We keep hearing from independent garages that they wreck rubber boots, and sometimes whole joints, hammering tie rod ends and ball joints apart. I'd like us to sell a ball joint separator, a hand tool that presses the tapered stud out of its eye. Reckon on 4,000 a year. It should cost us no more than about 25 euros each to make, tooling spread over the first few years.

It has to suit ordinary car joints: studs with M10 to M14 threads and a 1:8 taper, up to 18 mm thick where they leave the eye on the housing side. From that side of the eye to the end of the stud can be anything from 15 to 45 mm, and one tool has to cover the lot. I want 25 kN on the stud over that whole range, with no more than 40 Nm on a normal 21 mm spanner. There's usually a drive shaft or brake disc right at the stud's end, so the spanner has to go on at least 90 mm to the side of the stud. The load must stay on when the mechanic lets go of the spanner, because he may want to tap the eye. The boot should survive, so that the joint can go back in.

If anything has to be adjusted between one joint and the next, it must be done by hand, in oily gloves, with no loose bits rolling under the car. Keep it under 180 mm long and 1.4 kg, since it's often held up with one hand. It'll live in a drawer with road salt and brake dust, so it mustn't rust solid.

The designer's answer:

**Getting the spanner away from the stud**

The tool has to hold the eye back on its housing side and push the stud's end towards it. I size everything for 29 kN, 16 % over the 25 kN asked, because a seized taper doesn't read ratings.

The simplest tool is a C-shaped frame with a screw straight onto the stud. The spanner then sits exactly where the drive shaft is, so that is out. A hydraulic ram could be put to one side, but seals and a pump don't fit a 25 euro tool. That leaves a fork, a rocking lever under it, and a screw that pushes the lever's far end.

The arms decide the torque. Equal arms of 45.5 mm would put the screw 91 mm from the stud, just enough. But the screw would then carry the full 25 kN. An M16 x 1.5 thread takes 25 x (0.24 + 1.04) = 32 Nm with oil (friction 0.12), and 38 Nm at 0.15, before any friction at the tip. That leaves nothing under 40 Nm. I keep 45.5 mm on the stud's side and make the screw's side 67.5 mm, a ratio of 1.48. The spanner is now 113 mm from the stud, and 29 kN needs 29 x 45.5 / 67.5 = 19.5 kN at the screw. The thread alone takes 25 Nm. With friction at the tip and the lever's tilt I estimate 28 to 36 Nm.

The fine thread also keeps the load on. Its lead angle is 1.8 degrees, against a friction angle of almost 8, so it can't unwind by itself.

**Thirty millimetres of opening**

One pivot could cover 15 to 45 mm if it were set for the middle. At 15 mm the lever would then tilt about 19 degrees, with the screw standing 57 mm out of its arm. The tilted tail pushes the tip sideways with 19.5 x tan 19° = 6.7 kN. It acts at the centre of the screw's domed tip, 51 mm out, so that is 340 Nm on a thread core of 14.2 mm. With the thrust it makes about 1,340 MPa, where even a hardened alloy steel starts to yield.

So the pivot gets two positions, 11 and 26 mm from the fork's flat face. The inner one works from 12 to 27 mm of opening, the outer from 27 to 52 mm. The worst rated place for the screw is now 27 mm in the outer holes, with about 10 degrees of tilt and 49 mm of reach. That gives about 650 MPa, thrust included. The inner holes open to 33 mm and the outer ones close to 20 mm, so a mechanic who guesses wrong still has some overlap.

The tail's top slopes by 14 degrees, so I cut a short level track into it, 2 mm deep with a 6 mm round bottom. The screw's 5.5 mm dome slides in it as the lever rocks. The track is square to the screw at 19 and 34 mm of opening, within the working range of each position.

**Where 48 kN goes**

The pin carries both forces, 29 + 19.5 = 48.5 kN. A single lug beside the lever would be cheaper to machine, but the pin would be a cantilever: 48.5 kN at 10.7 mm is 520 Nm on a 10.85 mm shank, over 4,000 MPa. Two lugs it is. Each is 9.3 mm thick, with a 21.4 mm gap for a 21 mm lever. Shear in the pin is 48,500 / (2 x 92.5) = 262 MPa. Bearing between the chamfers is about 270 MPa in the lugs and 220 MPa in the lever. Bending governs, and fails: with the load spread evenly it is 24.25 kN x 10.1 mm = 245 Nm, or 1,950 MPa, far past the yield of 16MnCr5. The pin must be thicker before release, with the holes, their 15 mm spacing and the lugs to suit.

Fork, lever and screw are 42CrMo4 at 48 HRC, which yields at 1,300 to 1,400 MPa. The rear arm is 30 mm wide and 16.5 mm thick, and sees about 700 MPa where it leaves the lugs. The lever's neck is 16 mm deep where it is worst, 24 mm from the pivot, and sees about 750 MPa. The lugs' roots have 9 mm radii in front and 6 mm behind. They are the hardest-worked corners, and I estimate peaks of 1,250 MPa there at 29 kN, too near yield to trust an estimate.

The fork's slot is 20 mm wide at its closed end, 1 mm clear all round the thickest stud, and flares towards a rounded mouth. On the housing side a scoop widens to 29 mm and leaves a lip only 1 mm thick round the slot. The lip slips under the boot and the scoop gives the rubber somewhere to go.

**A pin for gloves**

A bolt and nut at the pivot would need tools and leave a nut to lose. I use a plain pin with a 19 mm knurled head, held by a sprung 4 mm ball that snaps out behind the far lug. The spring gives about 20 N: 2 mm of compression at 10 N/mm. I expect a pull of about 25 N to free the pin. The shank has 0.15 mm of play in 11 mm holes, so it slides in easily and needs no grinding.

**Making 4,000 a year for 25 euros**

Milling the body from solid would start with a block of 160 x 40 x 56 mm, 2.8 kg of steel, most of it turned to chips. At this volume forging dies pay. The body is drop forged with both lugs as one block, with 5 degrees of draft and 3 mm edges. Then the slot is cut, the flat face, lug faces and gap are milled, the pivot holes reamed and the arm tapped. The lever is forged on its side, its cheeks, back and belly are milled, the bore is reamed and the track is cut with a ball mill.

The screw could be headed, but 4,000 won't carry heading tools. It is turned from bar and its hexagon milled. The pin is turned from 16MnCr5, knurled, cross drilled and case-hardened, with its tip left soft for staking. The ball is bought and the spring is coiled from 0.6 mm wire.

Fork and lever get satin nickel-chrome, then a bake at about 200 °C, since plating can leave hydrogen in steel this hard. Screw and pin are blackened and oiled, which keeps plating off the screw's thread.

**Putting it together**

The spring and ball drop into the pin's cross hole, and the rim is staked over the ball. The lever goes between the lugs, nose towards the fork, and the pin is pushed through until the ball clicks. The oiled screw is run into the arm last.

**Against the brief**

- 25 kN within 40 Nm, from 15 to 45 mm: torque met by calculation, at an estimated 24 to 31 Nm with an oiled thread and the right holes. Strength is missed at the pin, which is too thin; the rest is still to be proved by test. At 15 mm the nose's tip leaves the eye only about 10 mm, so its shape has to be checked against thick eyes.
- Studs up to 18 mm: met, 20 mm slot.
- Spanner at least 90 mm to the side: met, 113 mm. The hexagon is 20.85 mm across flats, for a 21 mm spanner.
- Load stays on: met, by the lead angle.
- Boot survives: to be tested.
- Adjustment by hand: met, no tools are needed. Nothing loose: missed. The ball and spring are captive, but the pin comes right out and frees the lever, so either can be dropped during the change. Both must be tied to the fork before release. The ties have to let the 45 mm pin right out and the lever down 15 mm, and stay clear of the stud and the spanner; their length and where they fasten have to be worked out. The pull in oily gloves is to be tested.
- Under 180 mm and 1.4 kg: met, 159 mm over the body and 1.25 kg.
- Rust: to be tested. The blackened parts depend on oil.
- 25 euros: not costed. Dies and machining have to be priced first. Forging, the unground pin and the bar-turned screw serve it; the staked ball and the lever's milled outline work against it.

There are weak spots. The prongs are blunt and need about 13 mm between eye and housing, so tight joints won't take them. That stays open: the prongs must get thinner, or the buyer must say which joints can be left out. The nose is plain, and an oily stud can slide off it at 50 mm and beyond. I can't accept that, because the tool can fly off under load: before release the nose must be shaped to hold an oily stud at the widest opening. A raised toe could stop the stud, but at 15 mm of opening the nose's tip is already only about 10 mm from the fork's flat face, and the eye has to fit between them. The toe's height and place have to be worked out for both ends of the range. The model still has the plain nose, and it lacks the ties for the pin and lever. In the outer holes below about 25 mm the torque for 29 kN passes 40 Nm; the inner holes are the right ones there. Opened until the tail meets the arm, the thread's engagement drops from 13.5 mm or more to 5 or 6 mm. A full 40 Nm on a greased thread can reach 48 kN at the stud, and I expect that to set the jaws by less than 0.1 mm. It isn't shown: the lugs' roots scale to 1,250 x 48 / 29 = 2,070 MPa, past yield, so they need larger radii or more section, and the thicker pin must be sized for this load too. The dome, its track and the mouths of the pivot bores will bed in. No spring opens the jaws; the user does that by hand.

design.py (build123d, millimetres) builds the pieces and their assembly, and ends with product, the parts list, where each made piece names the folder of its shop programs.

FILE: design.py
"""Two-position lever ball joint separator."""
from math import radians, sqrt, tan

from build123d import *


rating, torque = 29000, 40  # N at the stud; the limit at the screw, Nm
# With an oiled thread the rating takes 28 to 36 Nm: at openings of 12 to 27 in the inner holes, and 27 to 52 in the outer.
# There the arm holds 13.5 or more of thread; opened until the tail meets the arm, it holds 5 to 6.
# The torque limit gives up to 42 kN at the stud (48 with grease), which sets the jaws by under 0.1.
stud_arm = 45.5  # from the pivot to the stud, at the centre of the slot's end
draft = 5
hole_d, hole_chamfer = 11, 0.5

# Fork body: x = 0 at the pivot holes, z = 0 on the fork's flat face
fork_w, fork_len, tip_t, root_t = 40, 66.5, 11, 13
tip_slope, tip_r, edge_r = 12, 8, 3
ramp_x0, ramp_x1, ramp_r = 3.5, 11.5, 10
arm_w, arm_len, arm_bottom, arm_top, arm_end_r = 30, 93, 0.5, 17, 12
shoulder_x0, shoulder_x1, shoulder_r, neck_r = 18.5, 23, 5.5, 6
step_x, step_h, step_r = -27.5, 1, 8  # where the flat face ends and runs out
seat_x, slot_w, slot_flare, mouth_r, lip_t, rim_r = -stud_arm, 20, 4, 2.5, 1, 1.5
scoop = [(seat_x, slot_w / 2, slot_flare, lip_t), (-42.5, 11.5, 2, 6), (-36.5, 14.5, 0, root_t)]  # centre, radius, flare, height
inner_z, hole_pitch = -11, 15
pivot_z = inner_z - hole_pitch
lug_w, lug_slope = 21, 17  # across the outer hole
lug_r = 9  # the lugs' tips, behind the pin's head
root_r, blend_r = 9, 6
gap_w, gap_z, gap_r = 21.4, -0.2, 4  # clevis gap and far lug
screw_x, thread_d, pitch, sink_d = 67.5, 16, 1.5, 18.5
exit_d, thread_play = 16.5, 0.1  # the play is only noted, well inside 6g: screw and hole are both drawn at thread_d

# Lever: the origin is on the axis of its bore; corners are x, z, radius
lever_w, nose_len, tail_len, lever_end_r, lever_edge_r = 21, 66.5, 85, 9.5, 3.5
tail_rise, tail_slope = 7.5, 14
track_x, track_z, track_r = 66.5, -11, 6  # the screw's tip sits 2 deep in a level track, so that the slope doesn't bend it
bore_chamfer = 0.3
open_angle, shut_angle = 27.4, 36  # the tail meets the arm; the nose meets the fork
tail = [(x, tail_rise - x * tan(radians(tail_slope)), r) for x, r in ((15, 15), (90, 0))]
crown = (-3, 13.5, 10.5)
back = [(-70, -4, 0), (-22, -12.5, 22), crown, *tail]
belly = [(90, -26, 0), (26, -18, 85), (-26.5, -29.5, 115), (-70, -14.5, 0)]

# Forcing screw: the origin is at its tip
point_d, point_len, thread_len, thread_chamfer, neck_fillet = 11, 11, 66, 1.25, 0.8
relief_d, relief_w = 13.5, 2.5
flange_d, flange_t, flange_chamfer = 26, 4, 0.5
hex_af, hex_d, hex_h, hex_root_r, hex_chamfer = 20.85, 24, 14.5, 1, 2  # ISO 272 hexagon, in the middle of its band for a 21 mm spanner
stub_d, stub_h, stub_r = 11, 8, 2
flange_z = point_len + thread_len
hex_z = flange_z + flange_t
stub_z = hex_z + hex_h
hex_turn = 43

# Pivot pin: the origin is under its head, and the shank points along +z
head_d, head_len, head_chamfer = 19, 12, 0.8
knurl_teeth, knurl_rows, knurl_step, knurl_w, knurl_depth = 42, 7, 1.3, 1.1, 0.3  # diamond knurl, DIN 82 RGV 1.2
pin_d, pin_len, pin_lead, head_fillet = hole_d - 0.15, 45, 1, 0.6  # a plain shank, which bears across lugs and lever
ball_d, ball_proud, ball_z = 4, 0.7, fork_w + 1
pocket_d, pocket_depth, stake_d, stake_depth = 4.1, 8.6, 5, 0.45
spring_d, spring_wire, spring_coils, spring_free = 3.8, 0.6, 4, 7.8
ball_x = pin_d / 2 + ball_proud - ball_d / 2
pocket_x = pin_d / 2 - pocket_depth
spring_len = ball_x - sqrt(ball_d**2 - (spring_d - 2 * spring_wire)**2) / 2 - pocket_x  # the ball nests in the end coil


def rounded(corners):
    """A face through corners (x, y, radius), each rounded by its own radius."""
    with BuildSketch() as outline:
        Polygon(*[corner[:2] for corner in corners], align=None)
        for x, y, r in corners:
            if r:
                fillet(outline.vertices().sort_by_distance((x, y, 0))[0], r)
    return outline.sketch


def u_shape(x, r, flare):
    """A U that is closed round x and opens by flare past the fork's tips."""
    with BuildSketch() as outline:
        with BuildLine():
            end = CenterArc((x, 0), r, flare - 90, 180 - 2 * flare)
            mouth_x = -fork_len - edge_r
            mouth_y = (end @ 1).Y + ((end @ 1).X - mouth_x) * tan(radians(flare))
            Polyline(end @ 1, (mouth_x, mouth_y), (mouth_x, -mouth_y), end @ 0)
        make_face()
    return outline.sketch


def slot_outline():
    """The slot for the stud, with its rounded mouth."""
    with BuildSketch() as slot:
        add(u_shape(seat_x, slot_w / 2, slot_flare))
        with Locations((-fork_len, 0)):
            Rectangle(edge_r, fork_w, align=(Align.MAX, Align.CENTER))
        fillet(slot.vertices().sort_by_distance((-fork_len, 0, 0))[:2], mouth_r)
    return slot.sketch


def lug_half(z):
    """Half the length of a lug at height z."""
    return lug_w / 2 + (z - pivot_z) * tan(radians(lug_slope))


def side_outline(rear_r):
    """The body from the side, with the V of the lugs."""
    apex_z = pivot_z - lug_w / 2 / tan(radians(lug_slope))
    return rounded([(-fork_len, -step_h, 0), (-lug_half(-step_h), -step_h, root_r), (0, apex_z, lug_r), (lug_half(arm_bottom), arm_bottom, rear_r),
                    (arm_len + 1, arm_bottom, 0), (arm_len + 1, arm_top, 0), (ramp_x1, arm_top, ramp_r), (ramp_x0, root_t, ramp_r),
                    (-fork_len + (tip_t + step_h) * tan(radians(tip_slope)), tip_t, tip_r)])


def lug_outline():
    """What lies below the fork: the lugs with their front root."""
    return split(side_outline(0), Plane.XZ.offset(step_h), Keep.TOP)


def solid_body():
    """Fork, scoop, arm and the block of the lugs, before slot, gap and holes are cut."""
    plan = [(arm_len, arm_w / 2, arm_end_r), (shoulder_x1, arm_w / 2, neck_r), (shoulder_x0, fork_w / 2, shoulder_r), (-fork_len - 1, fork_w / 2, 0)]
    with BuildPart() as body:
        with BuildSketch(Plane.XY.offset(-step_h - blend_r)):
            add(rounded(plan + [(x, -y, r) for x, y, r in reversed(plan)]))
            offset(amount=blend_r * tan(radians(draft)), kind=Kind.INTERSECTION)
        extrude(amount=arm_top + 2 * blend_r, taper=draft)
        with BuildSketch(Plane.XZ):
            add(side_outline(blend_r))
        extrude(amount=fork_w, both=True, mode=Mode.INTERSECT)
        for z in (arm_top, arm_bottom):  # each fillet runs on round its whole rim
            fillet(body.edges().sort_by_distance((screw_x, arm_w / 2, z))[0], edge_r)
        Box(2 * arm_len, fork_w, 4 * arm_top, mode=Mode.INTERSECT)  # the draft ends at the lugs' faces
        for x, r, flare, z in scoop:
            with BuildSketch(Plane.XY.offset(z)):
                add(u_shape(x, r, flare))
        loft(mode=Mode.SUBTRACT)
        scoop_end = scoop[-1][0] + scoop[-1][1]
        fillet(body.edges().sort_by_distance((scoop_end, 0, root_t))[0], rim_r)
        with BuildSketch(Plane.XZ):
            add(lug_outline())
        extrude(amount=fork_w / 2, both=True)
    return body.part


def make_fork_body():
    with BuildPart() as body:
        add(solid_body())
        with BuildSketch(Plane.XZ):  # flat face that bears on the eye
            with Locations((step_x + step_r, 0)):
                RectangleRounded(fork_len, fork_w, step_r, align=Align.MAX)
        extrude(amount=fork_w, both=True, mode=Mode.SUBTRACT)
        with BuildSketch(Plane.YZ):  # clevis gap
            with Locations((0, gap_z)):
                RectangleRounded(gap_w, fork_len, gap_r, align=(Align.CENTER, Align.MAX))
        extrude(amount=fork_len, both=True, mode=Mode.SUBTRACT)
        extrude(slot_outline(), amount=root_t, both=True, mode=Mode.SUBTRACT)
        for side in (1, -1):  # from both faces of each lug
            with Locations(*[Plane((0, side * y, 0), x_dir=(0, 0, 1), z_dir=(0, side, 0)) for y in (fork_w / 2, -gap_w / 2)]):
                with Locations((inner_z, 0), (pivot_z, 0)):
                    CounterSinkHole(hole_d / 2, hole_d / 2 + hole_chamfer, fork_w / 2, 90)
        with Locations((screw_x, 0, arm_top)):
            CounterSinkHole(thread_d / 2, sink_d / 2, arm_top, 90)
        with Locations(Location((screw_x, 0, arm_bottom), (180, 0, 0))):
            CounterSinkHole(thread_d / 2, exit_d / 2, arm_top, 90)
    return body.part


def lever_plan(stock=0):
    """The lever from above, with its round ends, and with stock on each cheek."""
    with BuildSketch() as plan:
        with Locations(((tail_len - nose_len) / 2, 0)):
            RectangleRounded(nose_len + tail_len, lever_w + 2 * stock, lever_end_r + stock)
    return plan.sketch


def make_lever():
    with BuildPart() as lever:
        with BuildSketch(Plane.XZ):
            add(rounded(back + belly))
        extrude(amount=lever_w, both=True)
        extrude(lever_plan(), amount=tail_len, both=True, mode=Mode.INTERSECT)
        fillet(lever.edges().filter_by(Axis.Y).group_by(SortBy.LENGTH)[0], lever_edge_r)  # runs on round both rims
        with Locations(Plane.XZ.offset(lever_w / 2), (-Plane.XZ).offset(lever_w / 2)):
            CounterSinkHole(hole_d / 2, hole_d / 2 + bore_chamfer, lever_w, 90)
        with BuildSketch(Plane.XY.offset(track_z + track_r)):  # track for the screw's tip
            SlotCenterPoint((tail_len, 0), (track_x, 0), 2 * track_r)
            split(bisect_by=Plane.XZ)
        revolve(axis=Axis((0, 0, track_z + track_r), (1, 0, 0)), mode=Mode.SUBTRACT)
    return lever.part


def make_screw():
    point_r, thread_r, relief_r, flange_r, hex_r = point_d / 2, thread_d / 2, relief_d / 2, flange_d / 2, hex_d / 2
    with BuildPart() as screw:
        with BuildSketch(Plane.XZ):
            add(rounded([
                (0, point_r, 0), (point_r, point_r, 0), (point_r, point_len, neck_fillet),
                (thread_r - thread_chamfer, point_len, 0), (thread_r, point_len + thread_chamfer, 0),
                (thread_r, flange_z - relief_w - thread_chamfer, 0), (relief_r, flange_z - relief_w, 0), (relief_r, flange_z, neck_fillet),
                (flange_r - flange_chamfer, flange_z, 0), (flange_r, flange_z + flange_chamfer, 0),
                (flange_r, hex_z - flange_chamfer, 0), (hex_r, hex_z + flange_chamfer, 0),
                (hex_r, stub_z - hex_chamfer, 0), (hex_r - hex_chamfer, stub_z, 0),
                (stub_d / 2, stub_z, neck_fillet), (stub_d / 2, stub_z + stub_h, stub_r), (0, stub_z + stub_h, 0)]))
        revolve(axis=Axis.Z)
        with Locations((0, 0, point_r)):
            Sphere(point_r, arc_size2=0, align=None)
        with BuildPart(mode=Mode.PRIVATE) as flat:
            with Locations((0, hex_af / 2, hex_z)):
                Box(flange_d, flange_d, 2 * hex_h, align=(Align.CENTER, Align.MIN, Align.MIN))
            fillet(flat.edges().filter_by(Axis.X), hex_root_r)
        with PolarLocations(0, 6):
            add(flat.part, mode=Mode.SUBTRACT)
    return screw.part


def make_pin(staked=True):
    head_r, pin_r = head_d / 2, pin_d / 2
    with BuildPart() as pin:
        with BuildSketch(Plane.XZ):
            add(rounded([
                (0, -head_len, 0), (head_r - head_chamfer, -head_len, 0), (head_r, head_chamfer - head_len, 0),
                (head_r, -head_chamfer, 0), (head_r - head_chamfer, 0, 0),
                (pin_r, 0, head_fillet), (pin_r, pin_len - pin_lead, 0), (pin_r - pin_lead, pin_len, 0), (0, pin_len, 0)]))
        revolve(axis=Axis.Z)
        with BuildPart(mode=Mode.PRIVATE) as dent:  # one diamond of the knurl
            with BuildSketch(Plane.YZ.offset(head_r)):
                Polygon((knurl_w / 2, 0), (0, knurl_w), (-knurl_w / 2, 0), (0, -knurl_w))
            loft([*dent.pending_faces, Vertex(head_r - knurl_depth, 0, 0)])
        with Locations(*[Location((0, 0, (row - (knurl_rows - 1) / 2) * knurl_step - head_len / 2), 180 * row / knurl_teeth) for row in range(knurl_rows)]):
            with PolarLocations(0, knurl_teeth):
                add(dent.part, mode=Mode.SUBTRACT)
        with BuildSketch(Plane.XY.offset(ball_z)):  # pocket for spring and ball
            with Locations((pocket_x, 0)):
                Rectangle(ball_x - pocket_x if staked else pin_d, pocket_d / 2, align=Align.MIN)
            if staked:  # the rim is closed over the ball, and the punch leaves a ring
                with Locations((ball_x, 0)):
                    Circle(pocket_d / 2)
                with Locations((pin_r, stake_d / 2)):
                    Circle(stake_depth)
                split(bisect_by=Plane.XZ, keep=Keep.BOTTOM)
        revolve(axis=Axis((0, 0, ball_z), (1, 0, 0)), mode=Mode.SUBTRACT)
    return pin.part


def make_ball():
    with BuildPart() as ball:
        Sphere(ball_d / 2)
    return ball.part


def make_spring():
    with BuildPart() as spring:
        with BuildSketch():
            Circle(spring_d / 2)
            Circle(spring_d / 2 - spring_wire, mode=Mode.SUBTRACT)
        extrude(amount=spring_len)
    return spring.part


if __name__ == "__main__":
    lever = make_lever()
    axle_z = -lever.bounding_box().min.Z
    face_z = axle_z - pivot_z
    tip_z = axle_z + track_z
    detent_y = ball_z - fork_w / 2
    assembly = Compound(children=[
        Location((0, 0, face_z)) * make_fork_body(),  # Fork body-1
        Location((0, 0, axle_z)) * lever,  # Lever-1
        Location((screw_x, 0, tip_z), (0, 0, hex_turn)) * make_screw(),  # Forcing screw-1
        Location((0, -fork_w / 2, axle_z), (-90, 0, -90)) * make_pin(),  # Pivot pin-1
        Location((0, detent_y, axle_z + ball_x)) * make_ball(),  # Detent ball-1
        Location((0, detent_y, axle_z + pocket_x)) * make_spring(),  # Detent spring-1
    ])

    turn = 360 / pitch  # degrees a millimetre
    feed_in = tip_z + flange_z - face_z - arm_top  # until the flange meets the arm
    feed_out = face_z + arm_top - tip_z - point_len  # until the thread leaves the arm
    lever_out = 25  # until the crown is clear of the lugs
    nose_z = -8  # the nose's top under the stud
    prong_y = (slot_w + fork_w) / 4
    steel = "alloy steel 42CrMo4"
    product = {
        "name": "Two-position ball joint separator",
        "yearly": 4000,
        "pieces": {
            "Fork body": {"folder": "fork_body", "material": steel, "finish": "satin chrome",
                          "threads": [{"male": False, "d": thread_d, "pitch": pitch, "from": [screw_x, 0, arm_top], "to": [screw_x, 0, arm_bottom]}]},
            "Lever": {"folder": "lever", "material": steel, "finish": "satin chrome"},
            "Forcing screw": {"folder": "forcing_screw", "material": steel, "finish": "blackened steel",
                              "threads": [{"male": True, "d": thread_d, "pitch": pitch, "from": [0, 0, point_len], "to": [0, 0, flange_z - relief_w]}]},
            "Pivot pin": {"folder": "pivot_pin", "material": "case-hardening steel 16MnCr5", "finish": "blackened steel", "set": True},
            "Detent ball": {"bought": f"BALL {ball_d}"},
            "Detent spring": {"folder": "detent_spring", "material": "spring steel", "finish": "phosphated steel"},
        },
        "bodies": {"frame": ["Fork body-1"], "lever": ["Lever-1"], "screw": ["Forcing screw-1"],
                   "pin": ["Pivot pin-1", "Detent spring-1"], "ball": ["Detent ball-1"]},
        "joints": [
            {"name": "screw", "type": "screw", "on": "frame", "moves": "screw", "at": [screw_x, 0, face_z], "axis": [0, 0, -1],
             "pitch": pitch, "range": [-feed_out * turn, feed_in * turn], "comes_out": True},
            # The lever rocks with the pin in; only with the pin out does a hand slide it to the other holes, or out.
            # In the inner holes it rocks from -17 to 23 degrees
            {"name": "lever", "type": "turn-slide", "on": "frame", "moves": "lever", "at": [0, 0, axle_z], "axis": [0, 0, -1], "about": [0, 1, 0],
             "range": {"slide": [-hole_pitch, lever_out], "turn": [-open_angle, shut_angle]}, "comes_out": True, "after": {"pull": pin_len}, "holds_by": "load"},
            {"name": "pull", "type": "slide", "on": "lever", "moves": "pin", "at": [0, 0, axle_z], "axis": [0, -1, 0],
             "range": [0, pin_len], "comes_out": True, "holds_by": ["Detent ball-1", "Fork body-1"]},
            {"name": "detent", "type": "slide", "on": "pin", "moves": "ball", "at": [0, detent_y, axle_z + ball_x], "axis": [0, 0, -1],
             "range": [0, ball_proud]},
        ],
        "stops": [{"joint": "screw", "at": feed_in * turn, "between": ["Forcing screw-1", "Fork body-1"]},
                  {"joint": "lever.turn", "at": -open_angle, "between": ["Lever-1", "Fork body-1"]},
                  {"joint": "lever.turn", "at": shut_angle, "between": ["Lever-1", "Fork body-1"]},
                  {"joint": "pull", "at": 0, "between": ["Pivot pin-1", "Fork body-1"]},
                  {"joint": "detent", "at": 0, "between": ["Detent ball-1", "Pivot pin-1"]}],
        # no spring: the screw only pushes the tail, and a hand opens the jaws
        "followers": [{"joint": "lever.turn", "between": ["Lever-1", "Forcing screw-1"], "pushed": True},
                      {"joint": "detent", "between": ["Detent ball-1", "Fork body-1", "Lever-1"], "toward": -1}],
        "springs": [{"copy": "Detent spring-1", "from": ["pin", [0, detent_y, axle_z + pocket_x]],
                     "to": ["ball", [0, detent_y, axle_z + pocket_x + spring_len]]}],
        "order": [
            {"put": ["Pivot pin-1"]},
            {"put": ["Detent spring-1"], "from": [0, 0, 1], "travel": 12},
            {"put": ["Detent ball-1"], "from": [0, 0, 1], "travel": 6},  # then the rim is staked
            {"group": "jaws", "steps": [{"put": ["Fork body-1"]}, {"put": ["Lever-1"], "from": [0, 0, -1], "travel": lever_out}]},
            # a fitter holds the jaws and pushes the pin into them
            {"put": ["@jaws"], "from": [0, 1, 0], "travel": 50, "aside": {"Detent ball-1": [0, 0, -ball_proud]}},
            {"put": ["Forcing screw-1"], "from": [0, 0, 1], "travel": 55},  # screwed in
        ],
        "show": [{"move": {"screw": -12 * 360}, "seconds": 0.8}, {"move": {"lever.turn": -15}, "seconds": 0.4}, {"move": {"screw": 4 * 360}, "seconds": 1.8},
                 {"move": {"screw": -17 * 360}, "seconds": 0.8}, {"move": {"lever.turn": -8}, "seconds": 0.3},
                 {"move": {"pull": pin_len}, "seconds": 0.4}, {"move": {"lever.slide": -hole_pitch}, "seconds": 0.4}, {"move": {"pull": 0}, "seconds": 0.4},
                 {"move": {"screw": -2 * 360}, "seconds": 1.3}],
        "stands": False,
        "spec": {"size": [160, None, None], "grams": 1250,
                 # the arm turns the screw through a spanner, which is no piece of the tool: 160 N at 250 mm
                 # the rated stroke in the outer holes runs from -22 to 10 degrees, once a hand has opened the jaws
                 "work": [{"drive": "screw", "by": "arm", "out": "lever.turn", "travel": 32, "newtons": rating * stud_arm, "rated": torque * 1000}],
                 "loads": [{"on": "Lever-1", "newtons": rating, "way": [0, 0, -1], "at": [-stud_arm, 0, axle_z + nose_z]},
                           *[{"on": "Fork body-1", "newtons": rating / 2, "way": [0, 0, 1], "at": [-stud_arm, y, face_z]} for y in (-prong_y, prong_y)],
                           {"joint": "screw", "newton_metres": torque}]},
    }
